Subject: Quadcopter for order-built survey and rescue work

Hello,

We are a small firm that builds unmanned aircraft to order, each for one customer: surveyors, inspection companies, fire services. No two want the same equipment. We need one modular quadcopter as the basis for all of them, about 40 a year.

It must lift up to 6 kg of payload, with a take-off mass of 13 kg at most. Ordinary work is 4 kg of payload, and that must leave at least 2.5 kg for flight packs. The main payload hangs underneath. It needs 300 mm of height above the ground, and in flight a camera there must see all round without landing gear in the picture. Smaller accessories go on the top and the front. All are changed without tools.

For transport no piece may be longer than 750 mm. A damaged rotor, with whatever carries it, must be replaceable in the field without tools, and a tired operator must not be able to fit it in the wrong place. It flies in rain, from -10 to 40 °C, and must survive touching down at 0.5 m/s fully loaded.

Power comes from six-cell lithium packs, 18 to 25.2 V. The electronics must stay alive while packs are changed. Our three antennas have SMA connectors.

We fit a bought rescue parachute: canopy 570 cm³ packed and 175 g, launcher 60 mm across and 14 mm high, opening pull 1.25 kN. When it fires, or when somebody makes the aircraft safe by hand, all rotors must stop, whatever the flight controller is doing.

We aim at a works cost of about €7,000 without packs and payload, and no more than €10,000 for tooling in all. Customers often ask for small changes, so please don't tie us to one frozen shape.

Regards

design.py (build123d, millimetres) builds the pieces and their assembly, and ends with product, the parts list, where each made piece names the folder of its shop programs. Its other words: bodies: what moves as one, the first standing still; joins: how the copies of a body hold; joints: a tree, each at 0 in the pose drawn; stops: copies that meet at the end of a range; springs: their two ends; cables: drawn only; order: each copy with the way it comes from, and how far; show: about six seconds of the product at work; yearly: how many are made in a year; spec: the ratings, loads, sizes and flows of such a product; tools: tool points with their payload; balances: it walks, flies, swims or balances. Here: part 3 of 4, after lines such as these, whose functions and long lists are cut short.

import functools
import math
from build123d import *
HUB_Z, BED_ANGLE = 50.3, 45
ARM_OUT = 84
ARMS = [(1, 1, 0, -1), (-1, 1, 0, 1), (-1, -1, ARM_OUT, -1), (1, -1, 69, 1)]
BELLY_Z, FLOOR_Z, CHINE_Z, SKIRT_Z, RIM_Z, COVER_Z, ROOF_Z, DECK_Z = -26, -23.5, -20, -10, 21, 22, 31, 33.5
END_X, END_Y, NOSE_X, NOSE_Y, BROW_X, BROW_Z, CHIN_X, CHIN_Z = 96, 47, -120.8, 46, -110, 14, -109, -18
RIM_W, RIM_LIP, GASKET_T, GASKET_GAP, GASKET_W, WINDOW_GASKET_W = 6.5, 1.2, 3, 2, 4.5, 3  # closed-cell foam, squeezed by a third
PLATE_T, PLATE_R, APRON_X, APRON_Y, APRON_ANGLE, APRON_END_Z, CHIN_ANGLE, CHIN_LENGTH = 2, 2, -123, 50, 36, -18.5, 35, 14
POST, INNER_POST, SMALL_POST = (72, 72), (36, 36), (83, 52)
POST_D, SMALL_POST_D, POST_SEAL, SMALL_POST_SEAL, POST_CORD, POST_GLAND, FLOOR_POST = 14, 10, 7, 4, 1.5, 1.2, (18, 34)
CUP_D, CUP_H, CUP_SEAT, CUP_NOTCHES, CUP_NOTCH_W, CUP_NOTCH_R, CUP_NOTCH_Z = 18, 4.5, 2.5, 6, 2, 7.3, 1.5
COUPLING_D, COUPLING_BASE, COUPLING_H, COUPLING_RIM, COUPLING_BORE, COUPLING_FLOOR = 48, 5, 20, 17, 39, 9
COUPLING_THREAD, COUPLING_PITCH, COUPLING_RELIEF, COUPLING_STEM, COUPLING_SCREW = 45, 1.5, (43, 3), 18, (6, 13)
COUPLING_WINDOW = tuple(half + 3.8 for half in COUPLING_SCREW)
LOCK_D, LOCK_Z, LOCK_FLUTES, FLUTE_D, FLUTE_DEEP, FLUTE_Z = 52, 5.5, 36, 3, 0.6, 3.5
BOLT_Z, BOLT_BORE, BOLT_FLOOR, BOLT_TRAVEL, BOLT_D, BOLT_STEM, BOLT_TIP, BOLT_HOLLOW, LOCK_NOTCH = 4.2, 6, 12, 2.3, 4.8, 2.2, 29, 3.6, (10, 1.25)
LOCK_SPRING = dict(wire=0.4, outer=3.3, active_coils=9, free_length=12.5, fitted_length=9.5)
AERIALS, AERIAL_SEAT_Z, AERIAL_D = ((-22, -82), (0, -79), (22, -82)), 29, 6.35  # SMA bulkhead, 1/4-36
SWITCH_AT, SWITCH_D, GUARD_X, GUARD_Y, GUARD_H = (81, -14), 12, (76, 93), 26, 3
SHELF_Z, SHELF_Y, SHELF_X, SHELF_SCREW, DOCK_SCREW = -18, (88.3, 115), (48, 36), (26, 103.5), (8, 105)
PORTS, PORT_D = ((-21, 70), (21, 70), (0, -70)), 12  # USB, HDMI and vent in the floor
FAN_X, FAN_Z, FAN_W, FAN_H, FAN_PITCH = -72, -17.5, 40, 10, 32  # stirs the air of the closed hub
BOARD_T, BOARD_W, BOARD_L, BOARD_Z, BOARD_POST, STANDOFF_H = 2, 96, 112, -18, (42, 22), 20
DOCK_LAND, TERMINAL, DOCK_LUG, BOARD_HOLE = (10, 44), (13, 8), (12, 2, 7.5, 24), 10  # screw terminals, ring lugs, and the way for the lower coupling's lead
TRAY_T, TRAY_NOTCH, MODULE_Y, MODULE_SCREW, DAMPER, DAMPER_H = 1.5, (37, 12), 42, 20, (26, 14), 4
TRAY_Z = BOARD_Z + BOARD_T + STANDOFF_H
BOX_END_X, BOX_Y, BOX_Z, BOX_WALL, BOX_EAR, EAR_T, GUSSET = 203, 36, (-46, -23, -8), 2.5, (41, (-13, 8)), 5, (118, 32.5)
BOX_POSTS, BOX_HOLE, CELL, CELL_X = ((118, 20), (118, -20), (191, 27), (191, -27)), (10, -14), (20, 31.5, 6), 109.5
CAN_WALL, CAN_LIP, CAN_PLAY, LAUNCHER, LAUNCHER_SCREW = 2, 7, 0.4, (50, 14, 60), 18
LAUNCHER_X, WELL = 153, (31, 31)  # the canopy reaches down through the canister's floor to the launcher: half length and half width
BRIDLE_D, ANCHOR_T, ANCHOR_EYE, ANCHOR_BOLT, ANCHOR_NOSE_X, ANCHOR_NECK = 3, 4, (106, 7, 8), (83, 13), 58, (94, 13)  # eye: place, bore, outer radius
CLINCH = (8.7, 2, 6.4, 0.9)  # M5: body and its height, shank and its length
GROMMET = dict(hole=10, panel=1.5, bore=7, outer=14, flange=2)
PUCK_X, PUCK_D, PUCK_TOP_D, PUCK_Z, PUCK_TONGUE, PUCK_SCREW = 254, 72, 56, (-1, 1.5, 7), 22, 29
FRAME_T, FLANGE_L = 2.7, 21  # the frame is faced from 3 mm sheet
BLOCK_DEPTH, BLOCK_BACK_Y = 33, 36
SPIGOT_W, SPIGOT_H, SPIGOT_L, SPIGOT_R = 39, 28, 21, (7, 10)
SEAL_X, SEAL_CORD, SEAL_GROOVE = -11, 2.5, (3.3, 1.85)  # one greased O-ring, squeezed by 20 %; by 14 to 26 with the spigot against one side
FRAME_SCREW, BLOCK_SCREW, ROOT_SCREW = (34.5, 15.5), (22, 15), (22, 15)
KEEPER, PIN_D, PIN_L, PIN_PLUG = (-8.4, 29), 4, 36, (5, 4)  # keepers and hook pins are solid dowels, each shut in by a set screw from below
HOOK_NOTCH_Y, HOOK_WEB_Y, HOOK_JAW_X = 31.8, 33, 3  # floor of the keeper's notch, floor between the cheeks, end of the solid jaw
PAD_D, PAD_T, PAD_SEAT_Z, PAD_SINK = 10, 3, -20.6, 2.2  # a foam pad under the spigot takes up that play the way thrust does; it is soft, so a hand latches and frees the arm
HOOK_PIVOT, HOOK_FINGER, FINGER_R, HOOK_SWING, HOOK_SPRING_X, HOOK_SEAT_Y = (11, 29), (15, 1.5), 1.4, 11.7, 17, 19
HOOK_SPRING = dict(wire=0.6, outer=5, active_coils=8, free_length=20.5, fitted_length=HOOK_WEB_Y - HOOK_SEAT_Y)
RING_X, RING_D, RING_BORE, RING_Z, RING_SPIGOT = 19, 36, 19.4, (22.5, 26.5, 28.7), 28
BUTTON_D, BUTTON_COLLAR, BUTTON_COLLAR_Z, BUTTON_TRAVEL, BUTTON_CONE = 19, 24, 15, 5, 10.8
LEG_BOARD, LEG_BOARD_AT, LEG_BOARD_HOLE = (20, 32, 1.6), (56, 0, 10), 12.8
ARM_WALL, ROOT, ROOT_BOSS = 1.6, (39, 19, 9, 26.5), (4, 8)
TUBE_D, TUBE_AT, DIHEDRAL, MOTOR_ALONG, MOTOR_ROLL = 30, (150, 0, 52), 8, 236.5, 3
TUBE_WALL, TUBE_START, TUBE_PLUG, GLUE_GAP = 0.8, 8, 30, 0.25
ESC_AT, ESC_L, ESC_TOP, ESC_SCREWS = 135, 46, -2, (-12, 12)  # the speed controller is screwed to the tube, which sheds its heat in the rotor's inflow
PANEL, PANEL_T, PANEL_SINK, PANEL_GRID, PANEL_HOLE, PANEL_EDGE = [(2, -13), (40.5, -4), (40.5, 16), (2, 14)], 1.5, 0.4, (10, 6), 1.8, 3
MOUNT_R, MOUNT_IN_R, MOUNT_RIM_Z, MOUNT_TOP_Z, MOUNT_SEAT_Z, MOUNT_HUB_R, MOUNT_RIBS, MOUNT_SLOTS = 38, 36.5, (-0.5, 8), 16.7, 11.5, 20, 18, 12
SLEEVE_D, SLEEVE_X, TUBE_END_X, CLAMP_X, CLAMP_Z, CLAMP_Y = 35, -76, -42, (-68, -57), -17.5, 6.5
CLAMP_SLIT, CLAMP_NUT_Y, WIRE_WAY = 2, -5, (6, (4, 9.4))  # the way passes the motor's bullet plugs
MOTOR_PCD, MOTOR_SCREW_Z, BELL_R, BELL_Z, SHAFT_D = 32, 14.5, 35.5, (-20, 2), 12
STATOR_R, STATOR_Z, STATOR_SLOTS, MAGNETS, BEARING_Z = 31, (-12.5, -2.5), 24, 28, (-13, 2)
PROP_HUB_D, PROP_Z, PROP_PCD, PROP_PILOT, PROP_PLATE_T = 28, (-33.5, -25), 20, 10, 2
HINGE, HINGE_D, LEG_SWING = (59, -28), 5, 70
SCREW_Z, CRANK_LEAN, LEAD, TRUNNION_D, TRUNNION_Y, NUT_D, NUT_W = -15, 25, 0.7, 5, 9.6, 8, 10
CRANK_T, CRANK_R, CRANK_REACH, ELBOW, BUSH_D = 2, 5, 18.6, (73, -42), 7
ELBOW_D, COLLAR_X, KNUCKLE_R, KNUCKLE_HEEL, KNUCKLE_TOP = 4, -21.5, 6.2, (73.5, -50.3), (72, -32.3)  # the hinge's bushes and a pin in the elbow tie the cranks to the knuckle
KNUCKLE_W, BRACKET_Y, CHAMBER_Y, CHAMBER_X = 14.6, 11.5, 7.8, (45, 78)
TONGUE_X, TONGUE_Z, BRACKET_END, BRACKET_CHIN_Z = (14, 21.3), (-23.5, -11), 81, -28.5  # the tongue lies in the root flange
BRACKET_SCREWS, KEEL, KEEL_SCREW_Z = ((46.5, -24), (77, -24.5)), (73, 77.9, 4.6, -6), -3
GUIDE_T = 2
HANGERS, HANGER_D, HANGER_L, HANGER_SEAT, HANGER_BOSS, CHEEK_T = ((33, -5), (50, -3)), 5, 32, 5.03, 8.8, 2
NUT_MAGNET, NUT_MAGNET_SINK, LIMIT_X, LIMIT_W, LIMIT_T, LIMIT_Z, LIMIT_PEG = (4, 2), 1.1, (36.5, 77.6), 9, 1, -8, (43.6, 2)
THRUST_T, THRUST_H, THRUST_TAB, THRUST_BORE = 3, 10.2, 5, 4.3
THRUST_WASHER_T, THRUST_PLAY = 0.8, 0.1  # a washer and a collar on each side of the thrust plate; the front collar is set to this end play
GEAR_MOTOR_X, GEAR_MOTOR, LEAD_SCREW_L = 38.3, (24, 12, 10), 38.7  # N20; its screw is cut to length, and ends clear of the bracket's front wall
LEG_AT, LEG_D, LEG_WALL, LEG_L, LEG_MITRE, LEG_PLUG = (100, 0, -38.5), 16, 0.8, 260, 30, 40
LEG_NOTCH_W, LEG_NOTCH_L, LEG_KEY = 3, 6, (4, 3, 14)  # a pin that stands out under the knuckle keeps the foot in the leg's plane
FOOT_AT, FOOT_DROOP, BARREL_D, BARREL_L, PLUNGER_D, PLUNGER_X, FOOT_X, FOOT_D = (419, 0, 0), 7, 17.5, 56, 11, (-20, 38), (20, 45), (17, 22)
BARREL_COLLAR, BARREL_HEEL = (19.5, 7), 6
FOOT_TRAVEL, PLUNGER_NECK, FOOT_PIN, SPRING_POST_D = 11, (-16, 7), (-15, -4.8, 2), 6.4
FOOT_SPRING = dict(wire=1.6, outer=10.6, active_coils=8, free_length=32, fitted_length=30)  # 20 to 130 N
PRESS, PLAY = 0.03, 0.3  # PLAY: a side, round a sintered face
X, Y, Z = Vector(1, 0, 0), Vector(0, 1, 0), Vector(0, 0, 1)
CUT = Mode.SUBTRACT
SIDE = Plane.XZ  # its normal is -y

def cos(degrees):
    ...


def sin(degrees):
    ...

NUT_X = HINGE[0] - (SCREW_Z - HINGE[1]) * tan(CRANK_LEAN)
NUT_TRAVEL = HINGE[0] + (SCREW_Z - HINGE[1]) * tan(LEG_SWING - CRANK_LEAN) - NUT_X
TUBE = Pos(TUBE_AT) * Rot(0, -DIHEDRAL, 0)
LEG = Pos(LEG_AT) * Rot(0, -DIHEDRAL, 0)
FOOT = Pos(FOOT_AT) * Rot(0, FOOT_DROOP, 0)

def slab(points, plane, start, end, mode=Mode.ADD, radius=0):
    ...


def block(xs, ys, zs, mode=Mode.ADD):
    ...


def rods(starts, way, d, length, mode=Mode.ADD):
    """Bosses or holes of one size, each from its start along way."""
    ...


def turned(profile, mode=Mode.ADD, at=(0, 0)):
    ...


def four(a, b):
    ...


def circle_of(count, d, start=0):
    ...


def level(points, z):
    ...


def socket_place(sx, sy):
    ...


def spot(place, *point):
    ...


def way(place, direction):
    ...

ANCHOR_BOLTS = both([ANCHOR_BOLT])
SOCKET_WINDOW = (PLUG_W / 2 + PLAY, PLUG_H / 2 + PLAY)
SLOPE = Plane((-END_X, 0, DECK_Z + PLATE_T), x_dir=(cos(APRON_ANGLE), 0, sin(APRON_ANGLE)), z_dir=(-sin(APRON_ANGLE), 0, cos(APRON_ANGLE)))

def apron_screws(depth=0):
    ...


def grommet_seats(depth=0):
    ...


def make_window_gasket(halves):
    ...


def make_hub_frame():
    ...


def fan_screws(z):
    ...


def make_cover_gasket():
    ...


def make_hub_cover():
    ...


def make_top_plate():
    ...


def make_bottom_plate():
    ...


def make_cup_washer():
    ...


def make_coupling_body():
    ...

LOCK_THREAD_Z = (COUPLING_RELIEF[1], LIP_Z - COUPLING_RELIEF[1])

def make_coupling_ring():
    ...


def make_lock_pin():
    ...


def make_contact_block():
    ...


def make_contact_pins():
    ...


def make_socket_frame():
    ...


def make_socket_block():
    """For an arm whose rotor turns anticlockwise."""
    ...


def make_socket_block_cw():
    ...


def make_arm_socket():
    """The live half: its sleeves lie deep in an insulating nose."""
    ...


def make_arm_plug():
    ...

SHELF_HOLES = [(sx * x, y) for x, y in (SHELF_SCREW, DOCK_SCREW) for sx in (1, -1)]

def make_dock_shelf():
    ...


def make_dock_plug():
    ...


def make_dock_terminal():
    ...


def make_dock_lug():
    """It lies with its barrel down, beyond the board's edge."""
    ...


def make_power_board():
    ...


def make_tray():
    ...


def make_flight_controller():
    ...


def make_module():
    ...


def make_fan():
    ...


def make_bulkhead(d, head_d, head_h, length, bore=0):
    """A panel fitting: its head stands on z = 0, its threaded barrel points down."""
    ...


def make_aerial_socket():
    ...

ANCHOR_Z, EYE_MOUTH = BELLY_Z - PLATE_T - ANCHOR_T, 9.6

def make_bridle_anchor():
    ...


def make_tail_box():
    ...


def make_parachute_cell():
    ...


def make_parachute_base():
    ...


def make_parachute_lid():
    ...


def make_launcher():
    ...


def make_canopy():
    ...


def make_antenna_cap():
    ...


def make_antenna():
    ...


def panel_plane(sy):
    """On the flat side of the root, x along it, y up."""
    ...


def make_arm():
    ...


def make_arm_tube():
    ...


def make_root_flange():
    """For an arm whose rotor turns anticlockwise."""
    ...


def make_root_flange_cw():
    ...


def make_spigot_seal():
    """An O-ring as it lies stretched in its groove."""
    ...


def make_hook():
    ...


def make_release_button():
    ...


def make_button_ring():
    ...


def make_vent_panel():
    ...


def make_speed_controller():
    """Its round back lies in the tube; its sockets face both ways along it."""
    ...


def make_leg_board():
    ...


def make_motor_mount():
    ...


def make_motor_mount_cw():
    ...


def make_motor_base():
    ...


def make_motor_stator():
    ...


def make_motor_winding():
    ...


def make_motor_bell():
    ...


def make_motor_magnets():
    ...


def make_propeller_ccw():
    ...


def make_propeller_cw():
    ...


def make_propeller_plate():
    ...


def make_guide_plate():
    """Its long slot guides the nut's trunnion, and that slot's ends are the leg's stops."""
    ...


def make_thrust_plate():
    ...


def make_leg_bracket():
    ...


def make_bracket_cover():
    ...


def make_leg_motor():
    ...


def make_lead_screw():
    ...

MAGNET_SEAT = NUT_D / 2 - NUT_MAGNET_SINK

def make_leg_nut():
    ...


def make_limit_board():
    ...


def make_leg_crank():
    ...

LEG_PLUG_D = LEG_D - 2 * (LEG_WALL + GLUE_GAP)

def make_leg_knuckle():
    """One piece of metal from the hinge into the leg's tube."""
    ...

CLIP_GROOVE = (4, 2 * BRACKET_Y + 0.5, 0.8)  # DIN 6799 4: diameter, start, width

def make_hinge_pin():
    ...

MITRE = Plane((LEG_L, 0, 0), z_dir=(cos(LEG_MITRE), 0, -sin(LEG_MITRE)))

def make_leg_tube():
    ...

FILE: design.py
def make_foot_fitting():
    seat = PLUNGER_X[0] - FOOT_SPRING["fitted_length"]
    with BuildPart() as fitting:
        rods([FOOT.position], -way(FOOT, X), BARREL_D, BARREL_L)
        fillet(fitting.faces().sort_by(Axis.X)[0].edges(), BARREL_HEEL)
        rods([spot(LEG, LEG_L - 10, 0, 0)], way(LEG, X), LEG_D + 0.3, 48)
        rods([FOOT.position], -way(FOOT, X), *BARREL_COLLAR)
        split(bisect_by=Plane(LEG * MITRE.location), keep=Keep.TOP)
        chamfer(fitting.faces().sort_by(Axis.X)[-1].edges(), 1)
        rods([spot(LEG, LEG_L - LEG_PLUG, 0, 0)], way(LEG, X), LEG_PLUG_D, LEG_PLUG + 6)
        chamfer(fitting.faces().sort_by(Axis.X)[0].edges(), 0.7)
        rods([FOOT.position], -way(FOOT, X), PLUNGER_D + 2 * PLAY, -seat, CUT)
        # A post guides the spring and stops the plunger
        rods([spot(FOOT, seat, 0, 0)], way(FOOT, X), SPRING_POST_D, FOOT_SPRING["fitted_length"] - FOOT_TRAVEL)
        rods([spot(FOOT, FOOT_PIN[0], -10, FOOT_PIN[1])], Y, FOOT_PIN[2], 20, CUT)
    return fitting.part


NECK_END = PLUNGER_NECK[0] + FOOT_PIN[2] + FOOT_TRAVEL + 0.5
PLUNGER = [(0, PLUNGER_X[0]), (PLUNGER_D / 2 - 0.5, PLUNGER_X[0]), (PLUNGER_D / 2, PLUNGER_X[0] + 0.5), (PLUNGER_D / 2, PLUNGER_NECK[0]), (PLUNGER_NECK[1] / 2, PLUNGER_NECK[0]), (PLUNGER_NECK[1] / 2, NECK_END),
           (PLUNGER_D / 2, NECK_END), (PLUNGER_D / 2, PLUNGER_X[1] - 0.5), (PLUNGER_D / 2 - 0.5, PLUNGER_X[1]), (0, PLUNGER_X[1])]


def make_foot_plunger():
    with BuildPart() as plunger:
        turned(PLUNGER)
    return plunger.part


FOOT_ROUND, FOOT_BORE = 6, PLUNGER_D + 0.1


def make_foot():
    with BuildPart() as foot:
        turned([(0, FOOT_X[0]), (FOOT_D[0] / 2, FOOT_X[0]), (FOOT_D[1] / 2 + 0.5, FOOT_X[1]), (0, FOOT_X[1])])
        fillet(foot.faces().sort_by(Axis.Z)[-1].edges(), FOOT_ROUND)
        rods([(0, 0, FOOT_X[0])], Z, FOOT_BORE, PLUNGER_X[1] - FOOT_X[0], CUT)
    return foot.part


# ---- Standard parts
def make_sleeve(outer, bore, length, start=0):
    with BuildPart() as part:
        rods([(0, 0, start)], Z, outer, length)
        if bore:
            rods([(0, 0, start)], Z, bore, length, CUT)
    return part.part


def make_spring(spring):
    return make_sleeve(spring["outer"], spring["outer"] - 2 * spring["wire"], spring["fitted_length"])


def make_spring_pin(d, length):
    """ISO 8752, as fitted, its middle at the origin."""
    with BuildPart() as pin:
        Cylinder(d / 2, length)
        chamfer(pin.edges().filter_by(GeomType.CIRCLE), d / 10)
        Cylinder(d * 0.3, length, mode=CUT)
        block((0, d), (-d * 0.06, d * 0.06), (-length, length), CUT)
    return pin.part


def make_dowel(d, length):
    """DIN 6325, its middle at the origin."""
    with BuildPart() as pin:
        Cylinder(d / 2, length)
        chamfer(pin.edges().filter_by(GeomType.CIRCLE), d / 10)
    return pin.part


def make_set_screw(d, length):
    with BuildPart() as screw:
        turned([(0, -length), (d * 0.38, -length), (d / 2, d * 0.12 - length), (d / 2, 0), (0, 0)])
        slab(circle_of(6, d / 2 / cos(30)), Plane.XY, -2, 0, CUT)
    return screw.part


HEADS = {("ISO4762", 3): (5.5, 3, 2.5), ("ISO4762", 4): (7, 4, 3), ("ISO7380", 3): (5.7, 1.65, 2), ("ISO7380", 4): (7.6, 2.2, 2.5), ("ISO7380", 5): (9.5, 2.75, 3), ("ISO7380", 6): (10.5, 3.3, 4),
         ("TAPPING", 2.2): (4.2, 1.8, 0), ("TAPPING", 2.9): (5.5, 2.4, 0)}


def make_screw(name):
    kind, size = name.split()
    d, length = (float(n) for n in size.lstrip("M").split("x"))
    head, high, key = HEADS[kind, d]
    crown = [(head / 2, high * 0.9), (head * 0.45, high)] if kind == "ISO4762" else [(head / 2, high * 0.2), (head * 0.43, high * 0.55), (head * 0.28, high)]
    with BuildPart() as screw:
        turned([(0, -length), (d * 0.38, -length), (d / 2, d * 0.12 - length), (d / 2, 0), (head / 2, 0), *crown, (0, high)])
        if key:
            slab(circle_of(6, key / cos(30)), Plane.XY, high * 0.4, high, CUT)
        else:
            with Locations((0, 0, high)):
                Box(head * 0.5, 0.6, high, mode=CUT)
                Box(0.6, head * 0.5, high, mode=CUT)
    return screw.part


def make_nut(d, flats, high):
    with BuildPart() as nut:
        slab(circle_of(6, flats / cos(30)), Plane.XY, 0, high)
        rods([(0, 0, 0)], Z, d, high, CUT)
    return nut.part


def make_standoff():
    with BuildPart() as post:
        slab(circle_of(6, 5.5 / cos(30)), Plane.XY, 0, STANDOFF_H)
        rods([(0, 0, 0)], -Z, 3, 6)
        rods([(0, 0, STANDOFF_H)], -Z, 3, 8, CUT)
    return post.part


def make_clip():
    with BuildPart() as clip:
        turned([(2, 0), (4.5, 0), (4.5, 0.7), (2, 0.7)])
        block((0, 5), (-1.7, 1.7), (0, 0.7), CUT)
    return clip.part


def make_o_ring(bore, cord):
    with BuildPart() as ring:
        Torus((bore + cord) / 2, cord / 2)
    return ring.part


def make_grommet():
    hole, panel, bore, outer, flange = GROMMET.values()
    with BuildPart() as grommet:
        with Locations((0, 0, flange / 2), (0, 0, -panel - flange / 2)):
            Cylinder(outer / 2, flange)
        fillet(grommet.edges(), 0.4 * flange)
        rods([(0, 0, 0)], -Z, hole, panel)
        rods([(0, 0, flange)], -Z, bore, panel + 2 * flange, CUT)
    return grommet.part


def make_bumper(d, tip, height):
    with BuildPart() as bumper:
        turned([(0, 0), (d / 2, 0), (tip / 2, -height), (0, -height)])
    return bumper.part


def make_clinch_nut():
    d, height, shank, length = CLINCH
    with BuildPart() as nut:
        turned([(2.5, -length), (shank / 2, -length), (shank / 2, 0), (d / 2, 0), (d / 2, height), (2.5, height)])
    return nut.part


# ---- Where things stand
def aimed(point, direction):
    return Location(Plane(Vector(point), z_dir=direction))


def upright(points, z, direction=Z):
    return [aimed(p, direction) for p in level(points, z)]


def copies(part, places, spots=(Location(),)):
    return [place * at * part for place in places for at in spots]


HUB = Pos(0, 0, HUB_Z)
SOCKETS = [HUB * socket_place(sx, sy) for sx, sy, _, _ in ARMS]
ROOTS = [socket * Pos(out, 0, 0) for socket, (_, _, out, _) in zip(SOCKETS, ARMS)]
MOTORS = [root * TUBE * Pos(MOTOR_ALONG, 0, 0) * Rot(MOTOR_ROLL * sense, 0, 0) for root, (_, _, _, sense) in zip(ROOTS, ARMS)]
FEET = [root * FOOT * Rot(0, 90, 0) for root in ROOTS]
COUPLINGS = [HUB * Pos(0, 0, DECK_Z + PLATE_T), HUB * Pos(APRON_X, 0, 0) * Rot(0, -90, 0), HUB * Pos(0, 0, BELLY_Z - PLATE_T) * Rot(180, 0, 0)]
DOCKS = [HUB * Pos(0, 0, SHELF_Z) * Rot(0, 0, turn) for turn in (0, 180)]
SIDES = [Location(), Rot(180, 0, 0)]
TERMINALS = [HUB * Rot(0, 0, turn) * Pos(sx * DOCK_LAND[0], DOCK_LAND[1], BOARD_Z + BOARD_T) for turn in (0, 180) for sx in (1, -1)]
TUBES = [root * TUBE for root in ROOTS]
KEEPERS, HOOK_PINS = ([Pos(x, sy * y, 0) for sy in (1, -1)] for x, y in (KEEPER, HOOK_PIVOT))
UNDER_PIN = aimed((0, 0, -PIN_L / 2 - PIN_PLUG[1]), -Z)
THRUST_FACES = [aimed((CHAMBER_X[0] - THRUST_T - THRUST_PLAY, 0, SCREW_Z), -X), aimed((CHAMBER_X[0], 0, SCREW_Z), X)]
TRAY_TOP = TRAY_Z + TRAY_T
TAIL_FLOOR = BOX_Z[2] + BOX_WALL
EARS = [(sy * BOX_EAR[0], z) for sy in (1, -1) for z in BOX_EAR[1]]
PANELS = [panel_plane(sy).offset(sy * (PANEL_SINK - PANEL_T / 2) - PANEL_T / 2).location for sy in (1, -1)]
SCREWS = {"Post screw": "ISO7380 M5x25", "Plate screw": "ISO7380 M5x12", "Belly screw": "ISO7380 M5x10", "Cover screw": "ISO7380 M3x20", "Coupling screw": "ISO7380 M3x8",
          "Block screw": "ISO4762 M4x12", "Frame screw": "ISO7380 M3x6", "Dock screw": "ISO7380 M3x6", "Tray screw": "ISO7380 M3x6", "Fan screw": "TAPPING 2.9x16",
          "Box screw": "ISO7380 M4x12", "Base screw": "TAPPING 2.9x9.5", "Launcher screw": "ISO7380 M3x8", "Cap screw": "TAPPING 2.2x6.5", "Root screw": "ISO4762 M4x12",
          "Board screw": "TAPPING 2.2x6.5", "Clamp screw": "ISO4762 M3x16", "Motor screw": "ISO7380 M4x10", "Propeller screw": "ISO7380 M3x16", "Bracket screw": "TAPPING 2.9x13",
          "Keel screw": "ISO7380 M3x8", "Apron screw": "ISO7380 M3x6", "Floor screw": "ISO7380 M3x6", "Terminal screw": "ISO7380 M6x8", "Controller screw": "ISO7380 M3x6",
          "Anchor bolt": "ISO7380 M5x8", "Anchor screw": "ISO7380 M5x12"}
INSERTS = {"Post insert": (5, 8), "Plate insert": (5, 8), "Cover insert": (3, 6), "Board insert": (3, 4), "Dock insert": (3, 4), "Frame insert": (3, 4), "Block insert": (4, 6),
           "Box insert": (4, 6), "Anchor insert": (5, 8), "Apron insert": (3, 4), "Floor insert": (3, 4), "Keeper insert": PIN_PLUG, "Hook insert": PIN_PLUG}
PINS = {"Elbow pin": (ELBOW_D, 14), "Foot pin": (FOOT_PIN[2], 14), "Leg key": LEG_KEY[1:]}

if __name__ == "__main__":
    screw = {name: make_screw(size) for name, size in SCREWS.items()}
    insert = {name: make_sleeve(d + 1, d, length, -length) for name, (d, length) in INSERTS.items()}
    pin = {name: make_spring_pin(*size) for name, size in PINS.items()}
    module, port_nut, dowel, set_screw = make_module(), make_nut(PORT_D, 14, 2.5), make_dowel(PIN_D, PIN_L), make_set_screw(*PIN_PLUG)
    assembly = Compound(children=[
        HUB * Rot(0, BED_ANGLE, 0) * make_hub_frame(),  # Hub frame-1
        HUB * Pos(0, 0, COVER_Z - GASKET_GAP) * make_cover_gasket(),  # Cover gasket-1
        *copies(make_window_gasket(COUPLING_WINDOW), COUPLINGS, [Pos(0, 0, -PLATE_T - GASKET_GAP)]),  # Coupling gasket
        *copies(make_window_gasket(SOCKET_WINDOW), SOCKETS, [Plane.YZ.offset(-BLOCK_DEPTH - GASKET_GAP).location]),  # Socket gasket
        *copies(make_o_ring(POST_SEAL, POST_CORD), [HUB], upright(four(*POST), COVER_Z + POST_GLAND / 2)),  # Post seal
        *copies(make_o_ring(SMALL_POST_SEAL, POST_CORD), [HUB], upright(four(*SMALL_POST), COVER_Z + POST_GLAND / 2)),  # Small post seal
        *copies(make_grommet(), [HUB], [aimed(p, X) for p in grommet_seats()]),  # Grommet
        HUB * Rot(0, BED_ANGLE, 0) * make_hub_cover(),  # Hub cover-1
        HUB * make_top_plate(),  # Top plate-1
        HUB * make_bottom_plate(),  # Bottom plate-1
        *copies(make_cup_washer(), [HUB], upright(four(*POST) + four(*INNER_POST), DECK_Z + PLATE_T)),  # Cup washer
        *copies(screw["Post screw"], [HUB], upright(four(*POST), DECK_Z + PLATE_T + CUP_SEAT)),  # Post screw
        *copies(screw["Plate screw"], [HUB], upright(four(*INNER_POST), DECK_Z + PLATE_T + CUP_SEAT)),  # Plate screw
        *copies(screw["Cover screw"], [HUB], upright(four(*SMALL_POST), DECK_Z + PLATE_T)),  # Cover screw
        *copies(screw["Belly screw"], [HUB], upright(four(*POST), BELLY_Z - PLATE_T, -Z)),  # Belly screw
        *copies(screw["Floor screw"], [HUB], upright(four(*FLOOR_POST), BELLY_Z - PLATE_T, -Z)),  # Floor screw
        *copies(insert["Floor insert"], [HUB], upright(four(*FLOOR_POST), BELLY_Z, -Z)),  # Floor insert
        *copies(screw["Apron screw"], [HUB], [aimed(p, SLOPE.z_dir) for p in apron_screws()]),  # Apron screw
        *copies(insert["Apron insert"], [HUB], [aimed(p, SLOPE.z_dir) for p in apron_screws(PLATE_T)]),  # Apron insert
        *copies(insert["Post insert"], [HUB], upright(four(*POST), COVER_Z) + upright(four(*POST), BELLY_Z, -Z)),  # Post insert
        *copies(insert["Plate insert"], [HUB], upright(four(*INNER_POST), DECK_Z)),  # Plate insert
        *copies(insert["Cover insert"], [HUB], upright(four(*SMALL_POST), COVER_Z)),  # Cover insert
        *copies(make_coupling_body(), COUPLINGS),  # Coupling body
        *copies(make_coupling_ring(), COUPLINGS, [Pos(0, 0, LOCK_Z)]),  # Coupling ring
        *copies(make_lock_pin(), COUPLINGS, [aimed((0, 0, BOLT_Z), Y)]),  # Lock pin
        *copies(make_spring(LOCK_SPRING), COUPLINGS, [aimed((0, BOLT_FLOOR, BOLT_Z), Y)]),  # Lock spring
        *copies(make_contact_block(), COUPLINGS),  # Contact block
        *copies(make_contact_pins(), COUPLINGS),  # Contact pins
        *copies(screw["Coupling screw"], COUPLINGS, upright(four(*COUPLING_SCREW), -PLATE_T, -Z)),  # Coupling screw
        *copies(make_aerial_socket(), [HUB], upright(AERIALS, AERIAL_SEAT_Z - 4)),  # Aerial socket
        *copies(make_nut(AERIAL_D, 8, 2), [HUB], upright(AERIALS, AERIAL_SEAT_Z)),  # Aerial nut
        HUB * Pos(*SWITCH_AT, DECK_Z) * make_bulkhead(SWITCH_D, 14, 2.5, 16, 9),  # Arming button-1
        HUB * Pos(*SWITCH_AT, ROOF_Z - 2.5) * port_nut,  # Panel nut-1
        *copies(port_nut, [HUB], upright(PORTS, FLOOR_Z)),  # Panel nut
        HUB * aimed((*PORTS[0], BELLY_Z), -Z) * make_bulkhead(PORT_D, 16, 4, 9, 10),  # USB socket-1
        HUB * aimed((*PORTS[1], BELLY_Z), -Z) * make_bulkhead(PORT_D, 17, 4, 9, 11),  # HDMI socket-1
        HUB * aimed((*PORTS[2], BELLY_Z), -Z) * make_bulkhead(PORT_D, 17, 5, 7),  # Membrane vent-1
        *copies(make_socket_block(), SOCKETS[1::2]),  # Socket block
        *copies(make_socket_block_cw(), SOCKETS[::2]),  # Socket block CW
        *copies(make_socket_frame(), SOCKETS),  # Socket frame
        *copies(make_arm_socket(), SOCKETS),  # Arm socket
        *copies(dowel, SOCKETS, KEEPERS),  # Keeper
        *copies(set_screw, SOCKETS, [at * UNDER_PIN for at in KEEPERS]),  # Keeper screw
        *copies(insert["Keeper insert"], SOCKETS, [at * UNDER_PIN for at in KEEPERS]),  # Keeper insert
        *copies(screw["Block screw"], SOCKETS, [aimed((6 - BLOCK_DEPTH, y, z), X) for y, z in four(*BLOCK_SCREW)]),  # Block screw
        *copies(insert["Block insert"], SOCKETS, [aimed((-BLOCK_DEPTH, y, z), X) for y, z in four(*BLOCK_SCREW)]),  # Block insert
        *copies(screw["Frame screw"], SOCKETS, [aimed((0, sy * FRAME_SCREW[0], FRAME_SCREW[1]), X) for sy in (1, -1)]),  # Frame screw
        *copies(insert["Frame insert"], SOCKETS, [aimed((-FRAME_T, sy * FRAME_SCREW[0], FRAME_SCREW[1]), X) for sy in (1, -1)]),  # Frame insert
        *copies(make_dock_shelf(), DOCKS),  # Dock shelf
        *copies(make_dock_plug(), DOCKS, [Pos(0, 0, PLATE_T)]),  # Dock plug
        *copies(screw["Dock screw"], DOCKS, upright(SHELF_HOLES[:2], PLATE_T) + upright(SHELF_HOLES[2:], 0, -Z)),  # Dock screw
        *copies(insert["Dock insert"], DOCKS, upright(SHELF_HOLES[:2], 0)),  # Dock insert
        HUB * Pos(0, 0, BOARD_Z) * make_power_board(),  # Power board-1
        *copies(make_dock_terminal(), TERMINALS),  # Dock terminal
        *copies(make_dock_lug(), TERMINALS, [Pos(0, 0, TERMINAL[1])]),  # Dock lug
        *copies(screw["Terminal screw"], TERMINALS, [Pos(0, 0, TERMINAL[1] + DOCK_LUG[1])]),  # Terminal screw
        *copies(insert["Board insert"], [HUB], upright(four(*BOARD_POST), BOARD_Z)),  # Board insert
        *copies(make_standoff(), [HUB], upright(four(*BOARD_POST), BOARD_Z + BOARD_T)),  # Standoff
        HUB * Pos(0, 0, TRAY_Z) * make_tray(),  # Tray-1
        *copies(screw["Tray screw"], [HUB], upright(four(*BOARD_POST), TRAY_TOP) + upright(four(MODULE_SCREW, MODULE_Y), TRAY_Z, -Z)),  # Tray screw
        *copies(make_sleeve(10, 0, DAMPER_H), [HUB], upright(four(*DAMPER), TRAY_TOP)),  # Damper
        HUB * Pos(0, 0, TRAY_TOP + DAMPER_H) * make_flight_controller(),  # Flight controller-1
        HUB * Pos(0, -MODULE_Y, TRAY_TOP) * module,  # Radio-1
        HUB * Pos(0, MODULE_Y, TRAY_TOP) * module,  # Satellite receiver-1
        HUB * Pos(FAN_X, 0, FAN_Z) * make_fan(),  # Fan-1
        *copies(screw["Fan screw"], [HUB], [aimed(p, Z) for p in fan_screws(FAN_Z + FAN_H)]),  # Fan screw
        HUB * Pos(0, 0, ANCHOR_Z) * make_bridle_anchor(),  # Bridle anchor-1
        *copies(make_clinch_nut(), [HUB], upright(ANCHOR_BOLTS, BELLY_Z)),  # Anchor nut
        *copies(screw["Anchor bolt"], [HUB], upright(ANCHOR_BOLTS, ANCHOR_Z, -Z)),  # Anchor bolt
        HUB * aimed((ANCHOR_NOSE_X, 0, ANCHOR_Z), -Z) * screw["Anchor screw"],  # Anchor screw-1
        HUB * aimed((ANCHOR_NOSE_X, 0, BELLY_Z), -Z) * insert["Anchor insert"],  # Anchor insert-1
        HUB * make_tail_box(),  # Tail box-1
        *copies(screw["Box screw"], [HUB], [aimed((END_X + EAR_T, y, z), X) for y, z in EARS]),  # Box screw
        *copies(insert["Box insert"], [HUB], [aimed((END_X, y, z), X) for y, z in EARS]),  # Box insert
        HUB * Pos(CELL_X, 0, BOX_Z[0] + BOX_WALL) * make_parachute_cell(),  # Parachute cell-1
        HUB * make_parachute_base(),  # Parachute base-1
        *copies(screw["Base screw"], [HUB], upright(BOX_POSTS, TAIL_FLOOR)),  # Base screw
        HUB * Pos(LAUNCHER_X, 0, BOX_Z[0] + BOX_WALL) * make_launcher(),  # Launcher-1
        *copies(screw["Launcher screw"], [HUB], [aimed((LAUNCHER_X, sy * LAUNCHER_SCREW, BOX_Z[0]), -Z) for sy in (1, -1)]),  # Launcher screw
        HUB * make_canopy(),  # Canopy-1
        HUB * make_parachute_lid(),  # Parachute lid-1
        HUB * Pos(PUCK_X, 0, TAIL_FLOOR) * make_antenna(),  # Antenna-1
        HUB * Pos(PUCK_X, 0, 0) * make_antenna_cap(),  # Antenna cap-1
        *copies(screw["Cap screw"], [HUB], [aimed((PUCK_X, sy * PUCK_SCREW, BOX_Z[2] + 5), -Z) for sy in (1, -1)]),  # Cap screw
        *copies(make_arm(), ROOTS),  # Arm
        *copies(make_arm_tube(), TUBES),  # Arm tube
        *copies(make_vent_panel(), ROOTS, PANELS),  # Vent panel
        *copies(make_root_flange(), ROOTS[1::2]),  # Root flange
        *copies(make_root_flange_cw(), ROOTS[::2]),  # Root flange CW
        *copies(screw["Root screw"], ROOTS, [aimed((FLANGE_L - 6, y, z), -X) for y, z in four(*ROOT_SCREW)]),  # Root screw
        *copies(make_sleeve(PAD_D, 0, PAD_T), ROOTS, [aimed((PAD_SINK, 0, PAD_SEAT_Z), -X)]),  # Root pad
        *copies(make_spigot_seal(), ROOTS, [Pos(SEAL_X, 0, 0)]),  # Spigot seal
        *copies(make_arm_plug(), ROOTS),  # Arm plug
        *copies(make_hook(), ROOTS, SIDES),  # Hook
        *copies(dowel, ROOTS, HOOK_PINS),  # Hook pin
        *copies(set_screw, ROOTS, [at * UNDER_PIN for at in HOOK_PINS]),  # Hook screw
        *copies(insert["Hook insert"], ROOTS, [at * UNDER_PIN for at in HOOK_PINS]),  # Hook insert
        *copies(make_spring(HOOK_SPRING), ROOTS, [side * aimed((HOOK_SPRING_X, HOOK_SEAT_Y, 0), Y) for side in SIDES]),  # Hook spring
        *copies(make_release_button(), ROOTS, [Pos(RING_X, 0, 0)]),  # Release button
        *copies(make_button_ring(), ROOTS, [Pos(RING_X, 0, 0)]),  # Button ring
        *copies(make_speed_controller(), TUBES, [Pos(ESC_AT, 0, 0)]),  # Speed controller
        *copies(screw["Controller screw"], TUBES, [aimed((ESC_AT + x, 0, -TUBE_D / 2), -Z) for x in ESC_SCREWS]),  # Controller screw
        *copies(make_leg_board(), ROOTS, [Pos(LEG_BOARD_AT)]),  # Leg board
        *copies(screw["Board screw"], ROOTS, [Pos(LEG_BOARD_AT) * Pos(0, sy * LEG_BOARD_HOLE, LEG_BOARD[2]) for sy in (1, -1)]),  # Board screw
        *copies(make_motor_mount(), MOTORS[1::2]),  # Motor mount
        *copies(make_motor_mount_cw(), MOTORS[::2]),  # Motor mount CW
        *copies(screw["Clamp screw"], MOTORS, [aimed((x, CLAMP_Y, CLAMP_Z), Y) for x in CLAMP_X]),  # Clamp screw
        *copies(make_nut(3, 5.5, 4), MOTORS, [Pos(x, CLAMP_NUT_Y, CLAMP_Z) * Rot(90, 0, 0) for x in CLAMP_X]),  # Clamp nut
        *copies(screw["Motor screw"], MOTORS, upright(circle_of(4, MOTOR_PCD), MOTOR_SCREW_Z)),  # Motor screw
        *copies(make_motor_base(), MOTORS),  # Motor base
        *copies(make_motor_stator(), MOTORS),  # Motor stator
        *copies(make_motor_winding(), MOTORS),  # Motor winding
        *copies(make_sleeve(21, 15.2, 5), MOTORS, [Pos(0, 0, z) for z in BEARING_Z]),  # Bearing outer ring
        *copies(make_sleeve(15.1, SHAFT_D, 5), MOTORS, [Pos(0, 0, z) for z in BEARING_Z]),  # Bearing inner ring
        *copies(make_motor_bell(), MOTORS),  # Motor bell
        *copies(make_motor_magnets(), MOTORS),  # Motor magnets
        *copies(make_propeller_cw(), MOTORS[::2]),  # Propeller CW
        *copies(make_propeller_ccw(), MOTORS[1::2]),  # Propeller CCW
        *copies(make_propeller_plate(), MOTORS, [Pos(0, 0, PROP_Z[0] - PROP_PLATE_T)]),  # Propeller plate
        *copies(screw["Propeller screw"], MOTORS, upright(circle_of(4, PROP_PCD, 45), PROP_Z[0] - PROP_PLATE_T, -Z)),  # Propeller screw
        *copies(make_leg_bracket(), ROOTS),  # Leg bracket
        *copies(make_bracket_cover(), ROOTS),  # Bracket cover
        *copies(make_guide_plate(), ROOTS, [SIDE.offset(y).location for y in (-CHAMBER_Y - GUIDE_T, CHAMBER_Y)]),  # Guide plate
        *copies(make_thrust_plate(), ROOTS, [Pos(0, 0, SCREW_Z) * Plane.YZ.offset(CHAMBER_X[0] - THRUST_T).location]),  # Thrust plate
        *copies(screw["Bracket screw"], ROOTS, [aimed((x, BRACKET_Y, z), Y) for x, z in BRACKET_SCREWS]),  # Bracket screw
        *copies(screw["Keel screw"], ROOTS, [aimed((BRACKET_END, 0, KEEL_SCREW_Z), X)]),  # Keel screw
        *copies(make_bumper(8, 6.7, 3), ROOTS, [Pos(77, 0, BRACKET_CHIN_Z)]),  # Leg bumper
        *copies(make_leg_motor(), ROOTS, [Pos(GEAR_MOTOR_X, 0, SCREW_Z)]),  # Leg motor
        *copies(make_lead_screw(), ROOTS, [Pos(GEAR_MOTOR_X, 0, SCREW_Z)]),  # Lead screw
        *copies(make_sleeve(9, 4.3, THRUST_WASHER_T), ROOTS, THRUST_FACES),  # Thrust washer
        *copies(make_nut(4, 7, 2.2), ROOTS, [face * Pos(0, 0, THRUST_WASHER_T) for face in THRUST_FACES]),  # Thrust collar
        *copies(make_leg_nut(), ROOTS, [Pos(NUT_X, 0, SCREW_Z) * Rot(90, 0, 0)]),  # Leg nut
        *copies(make_sleeve(NUT_MAGNET[0], 0, NUT_MAGNET[1]), ROOTS, [Pos(NUT_X, 0, SCREW_Z + MAGNET_SEAT)]),  # Nut magnet
        *copies(make_limit_board(), ROOTS, [Pos(sum(LIMIT_X) / 2, 0, LIMIT_Z)]),  # Limit board
        *copies(make_dowel(HANGER_D, HANGER_L), ROOTS, [aimed((x, 0, z), Y) for x, z in HANGERS]),  # Hanger pin
        *copies(make_hinge_pin(), ROOTS, [aimed((HINGE[0], -BRACKET_Y, HINGE[1]), Y)]),  # Hinge pin
        *copies(make_clip(), ROOTS, [Pos(HINGE[0], CLIP_GROOVE[1] + 0.05 - BRACKET_Y, HINGE[1]) * Rot(-90, 0, 0)]),  # Hinge clip
        *copies(make_leg_knuckle(), ROOTS),  # Leg knuckle
        *copies(make_leg_crank(), ROOTS, [SIDE.offset(y).location for y in (-KNUCKLE_W / 2, KNUCKLE_W / 2 - CRANK_T)]),  # Leg crank
        *copies(make_sleeve(BUSH_D, HINGE_D, 5), ROOTS, [aimed((HINGE[0], sy * KNUCKLE_W / 2, HINGE[1]), -Y * sy) for sy in (1, -1)]),  # Hinge bush
        *copies(pin["Elbow pin"], ROOTS, [aimed((ELBOW[0], 0, ELBOW[1]), Y)]),  # Elbow pin
        *copies(pin["Leg key"], ROOTS, [LEG * Pos(LEG_KEY[0], 0, (LEG_KEY[2] - LEG_D) / 2)]),  # Leg key
        *copies(make_leg_tube(), ROOTS, [LEG]),  # Leg tube
        *copies(make_foot_fitting(), ROOTS),  # Foot fitting

        *copies(pin["Foot pin"], ROOTS, [FOOT * aimed((FOOT_PIN[0], 0, FOOT_PIN[1]), Y)]),  # Foot pin
        *copies(make_spring(FOOT_SPRING), FEET, [Pos(0, 0, PLUNGER_X[0] - FOOT_SPRING["fitted_length"])]),  # Foot spring
        *copies(make_foot_plunger(), FEET),  # Foot plunger
        *copies(make_foot(), FEET),  # Foot
    ])


# ---- The product
BLACK, DARK, GREY, METAL = "#262628 plastic", "#3a3b3d plastic", "#6f7479 plastic", "#7d838a anodised"
MADE = {"Hub frame": ("PA12", BLACK), "Hub cover": ("PA12", BLACK), "Top plate": ("aluminium 5052-H32", METAL),
        **{name: ("foam", "black rubber") for name in ("Cover gasket", "Coupling gasket", "Socket gasket")}, "Bridle anchor": ("aluminium 7075-T6", "#2e2f31 anodised"),
        "Lock pin": ("stainless steel 303", "stainless steel"), "Lock spring": ("stainless steel 304", "stainless steel"), "Limit board": ("FR4", "green plastic"),
        "Bottom plate": ("aluminium 5052-H32", METAL), "Cup washer": ("aluminium 6061-T6", "#2e2f31 anodised"), "Coupling body": ("aluminium 6061-T6", "#242426 anodised"),
        "Coupling ring": ("aluminium 6061-T6", "#2e2f31 anodised"), "Socket block": ("PA12", BLACK), "Socket frame": ("aluminium 5052-H32", METAL), "Dock shelf": ("aluminium 5052-H32", METAL),
        "Power board": ("FR4", "green plastic"), "Tray": ("aluminium 5052-H32", "aluminium"), "Tail box": ("PA12", BLACK), "Parachute base": ("PA12", BLACK), "Parachute lid": ("PA12", BLACK),
        "Antenna cap": ("PA12", BLACK), "Arm": ("aluminium A356", "#3a3b3d paint"), "Arm tube": ("aluminium 6061-T6", "#3a3b3d anodised"),
        "Vent panel": ("aluminium 5052-H32", "#4a4d51 anodised"), "Root flange": ("PA12", GREY), "Hook": ("aluminium 7075-T6", "#c9c6be anodised"),
        "Hook spring": ("stainless steel 304", "stainless steel"), "Release button": ("acetal (POM)", "#4a4d51 plastic"), "Button ring": ("aluminium 6061-T6", "#d0413e anodised"),
        "Leg board": ("FR4", "green plastic"), "Motor mount": ("PA12", GREY), "Propeller plate": ("aluminium 5052-H32", "#2e2f31 anodised"), "Leg bracket": ("PA12", "#4a4d51 plastic"),
        "Bracket cover": ("PA12", "#4a4d51 plastic"), "Leg nut": ("stainless steel 420", "stainless steel"), "Hinge pin": ("stainless steel 420", "stainless steel"), "Leg knuckle": ("aluminium 7075-T6", "#55595d anodised"),
        "Leg crank": ("stainless steel 420", "blackened steel"), "Leg tube": ("aluminium 7075-T6", "#2e2f31 anodised"), "Foot fitting": ("PA12", GREY), "Foot spring": ("stainless steel 304", "stainless steel"),
        "Foot plunger": ("aluminium 6061-T6", METAL), "Foot": ("rubber EPDM", "black rubber"), **{name: ("stainless steel 420", "stainless steel") for name in ("Guide plate", "Thrust plate")}}
MADE |= {f"{name} CW": MADE[name] for name in ("Socket block", "Root flange", "Motor mount")}


def thread(male, d, pitch, start, end):
    return {"male": male, "d": d, "pitch": pitch, "from": list(start), "to": list(end)}


def tapped(points, d, z0, z1):
    return [thread(False, d, {3: 0.5, 4: 0.7, 5: 0.8, 6: 1}[d], (*p, z0), (*p, z1)) for p in points]


def bought(name, material, finish, grams=None, threads=None):
    return {"bought": name, "material": material, "finish": finish, **({"grams": grams} if grams else {}), **({"threads": threads} if threads else {})}


MOTOR = "brushless outrunner motor 6210, 300 KV, 6 cells, 60 A, shaft 12 in two 6801 bearings, leads with 3.5 mm bullet plugs"
LEG_MOTOR = "micro metal gear motor N20, 12 V, 200 rpm, encoder, with M4 lead screw shaft"
CONTACTS = "sealed spring contact block, 12 poles, 3 A"
PORT_THREAD = [thread(True, PORT_D, 0.75, (0, 0, 0), (0, 0, -7))]
MODULE_THREADS = tapped([(sx * MODULE_SCREW, 0) for sx in (1, -1)], 3, 0, 6)
PIECES = {
    **{name: {"folder": name.lower().replace(" ", "_"), "material": material, "finish": finish} for name, (material, finish) in MADE.items()},
    **{name: {"bought": size, "finish": "stainless steel"} for name, size in SCREWS.items()},
    **{name: {"bought": f"INSERT M{d}x{length}"} for name, (d, length) in INSERTS.items()},
    **{name: {**bought(f"slotted spring pin ISO 8752 {d} x {length}, heavy duty", "stainless spring steel 301", "stainless steel"), "flexible": True} for name, (d, length) in PINS.items()},
    **{name: {"bought": size, "finish": "stainless steel"} for name, size in (("Clamp nut", "ISO10511 M3"), ("Thrust washer", "ISO7089 M4"), ("Thrust collar", "ISO4035 M4"), ("Hinge clip", "DIN6799 4"))},
    **{name: bought(f"hardened dowel pin {PIN_D} m6 x {PIN_L}, stainless, DIN 6325", "stainless steel 420", "stainless steel", 3.5) for name in ("Keeper", "Hook pin")},
    **{name: {"bought": f"ISO4026 M{PIN_PLUG[0]}x{PIN_PLUG[1]}", "finish": "stainless steel"} for name in ("Keeper screw", "Hook screw")},
    "Leg bumper": {"bought": "FOOT 8x3"},
    "Root pad": bought(f"self-adhesive microcellular polyurethane pad {PAD_D} x {PAD_T}, 0.15 MPa at 25 %", "foam", "black rubber"),
    "Anchor nut": {"bought": "CLINCH M5"},
    "Nut magnet": {"bought": f"MAGNET {NUT_MAGNET[0]}x{NUT_MAGNET[1]}"},
    "Hanger pin": bought(f"hardened dowel pin {HANGER_D} m6 x {HANGER_L}, stainless, DIN 6325", "stainless steel 420", "stainless steel", 4.9),
    "Post seal": {"bought": f"ORING {POST_SEAL}x{POST_CORD}"},
    "Small post seal": {"bought": f"ORING {SMALL_POST_SEAL}x{POST_CORD}"},
    "Grommet": {**bought("rubber grommet for a 10 mm hole, 10 x 7, 1.5 mm panel", "rubber", "black rubber", 0.7), "flexible": True},
    "Hinge bush": bought("wrapped composite bush 5 x 7 x 5", "phosphor bronze", "steel", 0.7),
    "Spigot seal": bought("O-ring 34 x 2.5, silicone, fitted with PTFE grease", "silicone", "#55595d rubber"),
    "Standoff": bought("male-female hexagon standoff M3 x 20 + 6, 5.5 across flats", "aluminium 6061-T6", "aluminium", 1.4,
                       [thread(True, 3, 0.5, (0, 0, 0), (0, 0, -6)), thread(False, 3, 0.5, (0, 0, STANDOFF_H), (0, 0, STANDOFF_H - 8))]),
    "Damper": bought("self-adhesive gel damper pad 10 x 4", "silicone", "#3c78c8 rubber"),
    "Contact block": bought(CONTACTS, "PBT-GF30", BLACK, 8),
    "Contact pins": bought(CONTACTS, "brass C360", "gold", 2),
    "Aerial socket": bought("SMA bulkhead socket, 1/4-36, sealed, black nickel", "brass C360", "blackened steel", 4, [thread(True, AERIAL_D, 0.706, (0, 0, 17), (0, 0, 0))]),
    "Aerial nut": bought("SMA bulkhead nut, 1/4-36", "brass C360", "blackened steel", 0.5, [thread(False, AERIAL_D, 0.706, (0, 0, 0), (0, 0, 2))]),
    "Arming button": bought("sealed arming push button, M12 barrel, latching, two poles, gold contacts, 24 V 2 A", "aluminium 6061-T6", BLACK, 6, PORT_THREAD),
    "Panel nut": bought("thin panel nut M12 x 0.75", "brass C360", "steel", 1.2, [thread(False, PORT_D, 0.75, (0, 0, 0), (0, 0, 2.5))]),
    "USB socket": bought("sealed micro USB panel socket with cap, M12 barrel", "PA6", BLACK, 5, PORT_THREAD),
    "HDMI socket": bought("sealed micro HDMI panel socket with cap, M12 barrel", "PA6", BLACK, 5, PORT_THREAD),
    "Membrane vent": bought("PTFE membrane vent plug, M12 barrel", "PA6", BLACK, 2, PORT_THREAD),
    "Arm socket": bought("combination connector, 2 poles 60 A anti-spark and 6 signals, finger-proof sleeve half, with tails and plugs", "PBT-GF30", BLACK, 12),
    "Arm plug": bought("combination connector, 2 poles 60 A anti-spark and 6 signals, shrouded pin half, with tails and plugs", "PBT-GF30", BLACK, 11),
    "Dock plug": bought("anti-spark battery connector, two 8 mm poles, 170 A, 250 A for 30 s, with 16 mm2 silicone tails for 200 C", "PBT-GF30", BLACK, 32, tapped(SHELF_HOLES[2:], 3, 0, 6)),
    "Dock terminal": bought("press-fit screw terminal M6, 13 x 13, 25 pins, 240 A, tinned", "brass C360", "steel", 10, tapped([(0, 0)], 6, TERMINAL[1], 1)),
    "Dock lug": bought("crimped cable lug M6 for 16 mm2, tinned", "copper", "steel", 4.9),
    "Flight controller": bought("flight controller, three inertial units, two barometers, 5 V 2.5 W", "ABS", "#e07820 plastic", 70),
    "Radio": bought("control, telemetry and video radio module, 12 V 4 W", "aluminium 6061-T6", "aluminium", 38, MODULE_THREADS),
    "Satellite receiver": bought("RTK satellite receiver module, 5 V 1 W", "aluminium 6061-T6", "aluminium", 30, MODULE_THREADS),
    "Fan": bought("fan 12 V 1 W, 40 mm square, 10 high", "PBT-GF30", BLACK, 14),
    "Parachute cell": bought("lithium polymer pouch cell 602030, 3.7 V, 300 mAh, with protection board and 10k thermistor, on foam tape", "foil pouch, lithium polymer", "silver foil", 7),
    "Launcher": bought("parachute launcher with its own trigger and receiver, 3.7 V", "aluminium 6061-T6", "aluminium", 110, tapped([(0, sy * LAUNCHER_SCREW) for sy in (1, -1)], 3, 0, 7)),
    "Canopy": bought("rescue canopy, 6 m2 of 22 g/m2 cloth, with lines and bridle, packed in its bag", "fabric", "#e86a1c fabric", 175),
    "Antenna": bought("active satellite patch antenna with compass, 5 V", "FR4", "#c8b89a plastic", 30),
    "Speed controller": bought("potted brushless speed controller for 30 mm arm tubes, 18 to 25.2 V, 40 A, 60 A peak, with heat sink and sockets", "aluminium 6061-T6", "#242426 paint", 32,
                               tapped([(x, 0) for x in ESC_SCREWS], 3, TUBE_WALL - TUBE_D / 2, TUBE_WALL - TUBE_D / 2 + 7)),
    "Motor base": bought(MOTOR, "aluminium 6061-T6", "#242426 paint", 24, tapped(circle_of(4, MOTOR_PCD), 4, MOUNT_SEAT_Z, 4)),
    "Motor stator": bought(MOTOR, "silicon steel", "steel", 80),
    "Motor winding": bought(MOTOR, "copper", "copper", 44),
    "Bearing outer ring": bought(MOTOR, "bearing steel 100Cr6", "steel", 4),
    "Bearing inner ring": bought(MOTOR, "bearing steel 100Cr6", "steel", 2),
    "Motor bell": bought(MOTOR, "aluminium 6061-T6", "#242426 paint", 62, tapped(circle_of(4, PROP_PCD, 45), 3, PROP_Z[1], PROP_Z[1] + 7)),
    "Motor magnets": bought(MOTOR, "sintered neodymium", "chrome", 28),
    "Propeller CW": bought("carbon propeller 21 x 7 inch, clockwise", "carbon fibre laminate", DARK, 42),
    "Propeller CCW": bought("carbon propeller 21 x 7 inch, anticlockwise", "carbon fibre laminate", DARK, 42),
    "Leg motor": bought(LEG_MOTOR, "mild steel S235", "steel", 12),
    "Lead screw": bought(LEG_MOTOR, "stainless steel 303", "steel", 3, [thread(True, 4, LEAD, (LEAD_SCREW_L, 0, 0), (0.5, 0, 0))]),
}
PIECES["Coupling body"]["threads"] = [thread(True, COUPLING_THREAD, COUPLING_PITCH, (0, 0, COUPLING_RIM), (0, 0, COUPLING_BASE + COUPLING_RELIEF[1]))]
PIECES["Arm"]["threads"] = [*(thread(False, 4, 0.7, (FLANGE_L, y, z), (FLANGE_L + ROOT_BOSS[1], y, z)) for y, z in four(*ROOT_SCREW)),
                            thread(False, 3, 0.5, (KEEL[1], 0, KEEL_SCREW_Z), (KEEL[0], 0, KEEL_SCREW_Z))]
PIECES["Leg nut"]["threads"] = [thread(False, 4, LEAD, (-NUT_D / 2, 0, 0), (NUT_D / 2, 0, 0))]
PIECES["Coupling ring"]["threads"] = [thread(False, COUPLING_THREAD, COUPLING_PITCH, *((0, 0, z) for z in LOCK_THREAD_Z))]


def named(name, first, last=None):
    return [f"{name}-{n}" for n in range(first, (last or first) + 1)]


def share(k, name, each=1):
    """The copies of a piece that belong to arm, socket, dock or coupling k (from 0)."""
    return named(name, k * each + 1, (k + 1) * each)


def handed(k, name):
    """The copy of a piece that is made in two hands, for arm or socket k."""
    return f"{name}{'' if ARMS[k][3] > 0 else ' CW'}-{k // 2 + 1}"


def put(names, direction=None, travel=40):
    return {"put": [names] if isinstance(names, str) else names, **({"from": list(direction), "travel": travel} if direction else {})}


def group(name, *steps):
    return {"group": name, "steps": list(steps)}


def arm_data(k):
    """Bodies, joins, joints and assembly of one arm with its latch, rotor and leg."""
    root, motor, n, out = ROOTS[k], MOTORS[k], k + 1, ARMS[k][2]
    x, y, z = (way(root, v) for v in (X, Y, Z))
    up, along, foot_way, leg_way = way(motor, Z), way(motor, X), way(FEET[k], Z), way(root * LEG, X)

    def one(name):
        return f"{name}-{n}"

    def some(**counts):
        return [copy for name, each in counts.items() for copy in share(k, name.replace("_", " "), each)]

    arm, rotor, leg, foot, button, screw, nut = (f"{name} {n}" for name in ("arm", "rotor", "leg", "foot", "button", "lead screw", "leg nut"))
    propeller = f"Propeller {'CCW' if ARMS[k][3] > 0 else 'CW'}-{k // 2 + 1}"
    flange, mount = handed(k, "Root flange"), handed(k, "Motor mount")
    hooks, springs, pins, cranks, bushes, panels, guides, hangers = (share(k, name, 2) for name in ("Hook", "Hook spring", "Hook pin", "Leg crank", "Hinge bush", "Vent panel", "Guide plate", "Hanger pin"))
    washers, collars = some(Thrust_washer=2), some(Thrust_collar=2)
    hook_bodies = [f"hook {n}{side}" for side in "ab"]
    fixed_motor, turning_motor = some(Motor_base=1, Motor_stator=1, Motor_winding=1, Bearing_outer_ring=2), some(Motor_bell=1, Motor_magnets=1, Bearing_inner_ring=2)
    return {
        "bodies": {
            arm: [*fixed_motor, flange, mount,
                  *some(Arm=1, Arm_tube=1, Vent_panel=2, Root_screw=4, Root_pad=1, Spigot_seal=1, Arm_plug=1, Hook_pin=2, Hook_insert=2, Hook_screw=2, Hook_spring=2, Button_ring=1, Speed_controller=1,
                        Controller_screw=2, Leg_board=1, Board_screw=2, Clamp_screw=2, Clamp_nut=2, Motor_screw=4, Leg_bracket=1, Bracket_cover=1, Guide_plate=2, Thrust_plate=1,
                        Bracket_screw=2, Keel_screw=1, Hanger_pin=2, Limit_board=1, Leg_bumper=1, Leg_motor=1, Hinge_pin=1, Hinge_clip=1)],
            rotor: [*turning_motor, propeller, *some(Propeller_plate=1, Propeller_screw=4)],
            button: some(Release_button=1), hook_bodies[0]: hooks[:1], hook_bodies[1]: hooks[1:],
            screw: [one("Lead screw"), *washers, *collars], nut: some(Leg_nut=1, Nut_magnet=1),
            leg: some(Leg_knuckle=1, Leg_crank=2, Hinge_bush=2, Elbow_pin=1, Leg_key=1, Leg_tube=1, Foot_fitting=1, Foot_pin=1, Foot_spring=1),
            foot: some(Foot_plunger=1, Foot=1)},
        "joins": [*([copy, one("Arm"), "glue"] for copy in panels + hangers), *([copy, flange, "press"] for copy in pins + some(Hook_insert=2)),
                  *([copy, seat, "glue"] for copy, seat in zip(some(Hook_screw=2), some(Hook_insert=2))),
                  *([one(name), flange, "glue"] for name in ("Arm plug", "Button ring", "Root pad")), [one("Arm tube"), one("Arm"), "glue"],
                  [mount, one("Arm tube"), "clamp"], [one("Leg key"), one("Leg knuckle"), "press"], [guides[0], one("Bracket cover"), "glue"], [guides[1], one("Leg bracket"), "glue"],
                  *([copy, one("Motor base"), "glue"] for copy in some(Motor_screw=4)), *([copy, one("Motor bell"), "glue"] for copy in some(Propeller_screw=4)),
                  *([one(name), one("Leg bracket"), "glue"] for name in ("Leg bumper", "Limit board")), [one("Nut magnet"), one("Leg nut"), "glue"], *([copy, one("Lead screw"), "glue"] for copy in collars),
                  *([bush, host, "press"] for bush, crank in zip(bushes, cranks) for host in (one("Leg knuckle"), crank)), *([one("Elbow pin"), host, "press"] for host in (one("Leg knuckle"), *cranks)),
                  *([one("Leg tube"), one(name), "glue"] for name in ("Leg knuckle", "Foot fitting")), [one("Foot pin"), one("Foot fitting"), "press"], [one("Foot"), one("Foot plunger"), "glue"]],
        "joints": [
            {"name": arm, "type": "slide", "on": "hub", "moves": arm, "at": spot(SOCKETS[k], -SPIGOT_L / 2, 0, 0), "axis": x, "range": [-out, ARM_OUT - out], "comes_out": True, "after": {button: BUTTON_TRAVEL}},
            {"name": rotor, "type": "hinge", "on": arm, "moves": rotor, "at": motor.position, "axis": up},
            {"name": button, "type": "slide", "on": arm, "moves": button, "at": spot(root, RING_X, 0, RING_Z[0] - 4), "axis": -z, "range": [0, BUTTON_TRAVEL],
             "holds_by": [one("Release button"), hooks[0]]},
            *({"name": name, "type": "hinge", "on": arm, "moves": name, "at": spot(root, HOOK_PIVOT[0], sy * HOOK_PIVOT[1], 0), "axis": -z * sy, "range": [0, HOOK_SWING]} for name, sy in zip(hook_bodies, (1, -1))),
            {"name": screw, "type": "hinge", "on": arm, "moves": screw, "at": spot(root, GEAR_MOTOR_X, 0, SCREW_Z), "axis": x, "range": [LEG_TURNS, 0]},
            {"name": nut, "type": "slide", "on": arm, "moves": nut, "at": spot(root, NUT_X, 0, SCREW_Z), "axis": x, "range": [0, NUT_TRAVEL]},
            {"name": leg, "type": "hinge", "on": arm, "moves": leg, "at": spot(root, HINGE[0], 0, HINGE[1]), "axis": y, "range": [0, LEG_SWING]},
            {"name": foot, "type": "slide", "on": leg, "moves": foot, "at": spot(FEET[k], 0, 0, -10), "axis": -foot_way, "range": [0, FOOT_TRAVEL]}],
        "stops": [{"joint": arm, "at": -out, "between": [flange, one("Socket frame")]},
                  {"joint": button, "at": 0, "between": [one("Release button"), one("Button ring")]}, {"joint": button, "at": BUTTON_TRAVEL, "between": [one("Release button"), flange]},
                  *({"joint": nut, "at": at, "between": [one("Leg nut"), guides[1]]} for at in (0, NUT_TRAVEL)),
                  *({"joint": foot, "at": at, "between": [one("Foot plunger"), one(name)]} for at, name in ((0, "Foot pin"), (FOOT_TRAVEL, "Foot fitting")))],
        "couples": [{"follows": nut, "drive": screw, "ratio": -LEAD / 360, "between": [one("Leg nut"), one("Lead screw")]}],
        "loops": [{"between": [leg, nut], "type": "slot", "at": spot(root, NUT_X, 0, SCREW_Z), "axis": y, "along": way(root, (-sin(CRANK_LEAN), 0, cos(CRANK_LEAN)))}],
        "followers": [{"joint": name, "between": [hook, one("Release button")], "toward": -1} for name, hook in zip(hook_bodies, hooks)],
        "springs": [*({"copy": spring, "from": [arm, spot(root, HOOK_SPRING_X, sy * HOOK_SEAT_Y, 0)], "to": [name, spot(root, HOOK_SPRING_X, sy * HOOK_WEB_Y, 0)]}
                      for spring, name, sy in zip(springs, hook_bodies, (1, -1))),
                    {"copy": one("Foot spring"), "from": [leg, spot(FEET[k], 0, 0, PLUNGER_X[0] - FOOT_SPRING["fitted_length"])], "to": [foot, spot(FEET[k], 0, 0, PLUNGER_X[0])]}],
        "drives": [{"joint": rotor, "by": [one("Motor base"), one("Motor bell")], "rated": 1.2, "peak": 1.9, "speed": 34800},
                   {"joint": screw, "by": [one("Leg motor"), one("Lead screw")], "rated": 0.015, "peak": 0.06, "speed": 1200}],
        # The arm plug's tails are fed through crank and tube; the speed controller is plugged to them and to the motor outside the tube, and pushed in
        "order": [
            group(f"flange {n}", put(flange), put(some(Hook_insert=2), -z), put(some(Arm_plug=1, Root_pad=1), -x, 20), {"put": some(Spigot_seal=1), "in_place": "opened"},
                  *({"put": [spring], "path": [y * 3.4 * sy, x * 12]} for spring, sy in zip(springs, (1, -1))), *({"put": [hook], "path": [x * 37.4, y * 45 * sy]} for hook, sy in zip(hooks, (1, -1))),
                  put(pins, -z, 50), put(some(Hook_screw=2), -z), put(one("Release button"), z), put(one("Button ring"), z), put(one("Leg board"), z), put(some(Board_screw=2), z)),
            group(f"leg drive {n}", put(some(Leg_motor=1, Lead_screw=1)), *(put(copy, x) for copy in (collars[0], washers[0], one("Thrust plate"), washers[1], collars[1], one("Leg nut"))), put(one("Nut magnet"), z)),
            group(f"bracket {n}", put(one("Leg bracket")), put(guides[1], z)), group(f"bracket cover {n}", put(one("Bracket cover")), put(guides[0], -y)),
            group(leg, put(one("Leg knuckle")), put(one("Leg key"), -way(root * LEG, Z)), put(cranks[1], -y), put(f"@leg drive {n}", y), put(cranks[0], y), put(bushes[0], y), put(bushes[1], -y), put(one("Elbow pin"), y),
                  put(f"@bracket {n}", -y), put(f"@bracket cover {n}", y), put(some(Bracket_screw=2), y), put(one("Hinge pin"), -y), put(one("Hinge clip"), -x, 12), put(one("Leg bumper"), y, 20), put(one("Limit board"), z),
                  put(one("Leg tube"), leg_way, 50), put(one("Foot fitting"), leg_way, 50), put(one("Foot spring"), foot_way, 55), put(one("Foot plunger"), foot_way), put(one("Foot pin"), y), put(one("Foot"), foot_way)),
            group(f"motor {n}", put(mount), put(some(Clamp_nut=2), -way(motor, Y)), put(fixed_motor + turning_motor, -up), put(some(Motor_screw=4), up),
                  put(propeller, -up), put(one("Propeller plate"), -up), put(some(Propeller_screw=4), -up)),
            group(arm, put(one("Arm")), put(f"@{leg}", -z), put(hangers, y, 60), put(one("Keel screw"), x, 14), put(panels[0], y), put(panels[1], -y), put(f"@flange {n}", -x, 60),
                  put(some(Root_screw=4), -x), put(one("Arm tube"), along, 50), put(one("Speed controller"), along, 100), put(some(Controller_screw=2), -way(TUBES[k], Z), 15),
                  put(f"@motor {n}", along), put(some(Clamp_screw=2), way(motor, Y))),
            put(f"@{arm}", x), put(some(Keeper=2), -Z, 50), put(some(Keeper_screw=2), -Z)]}
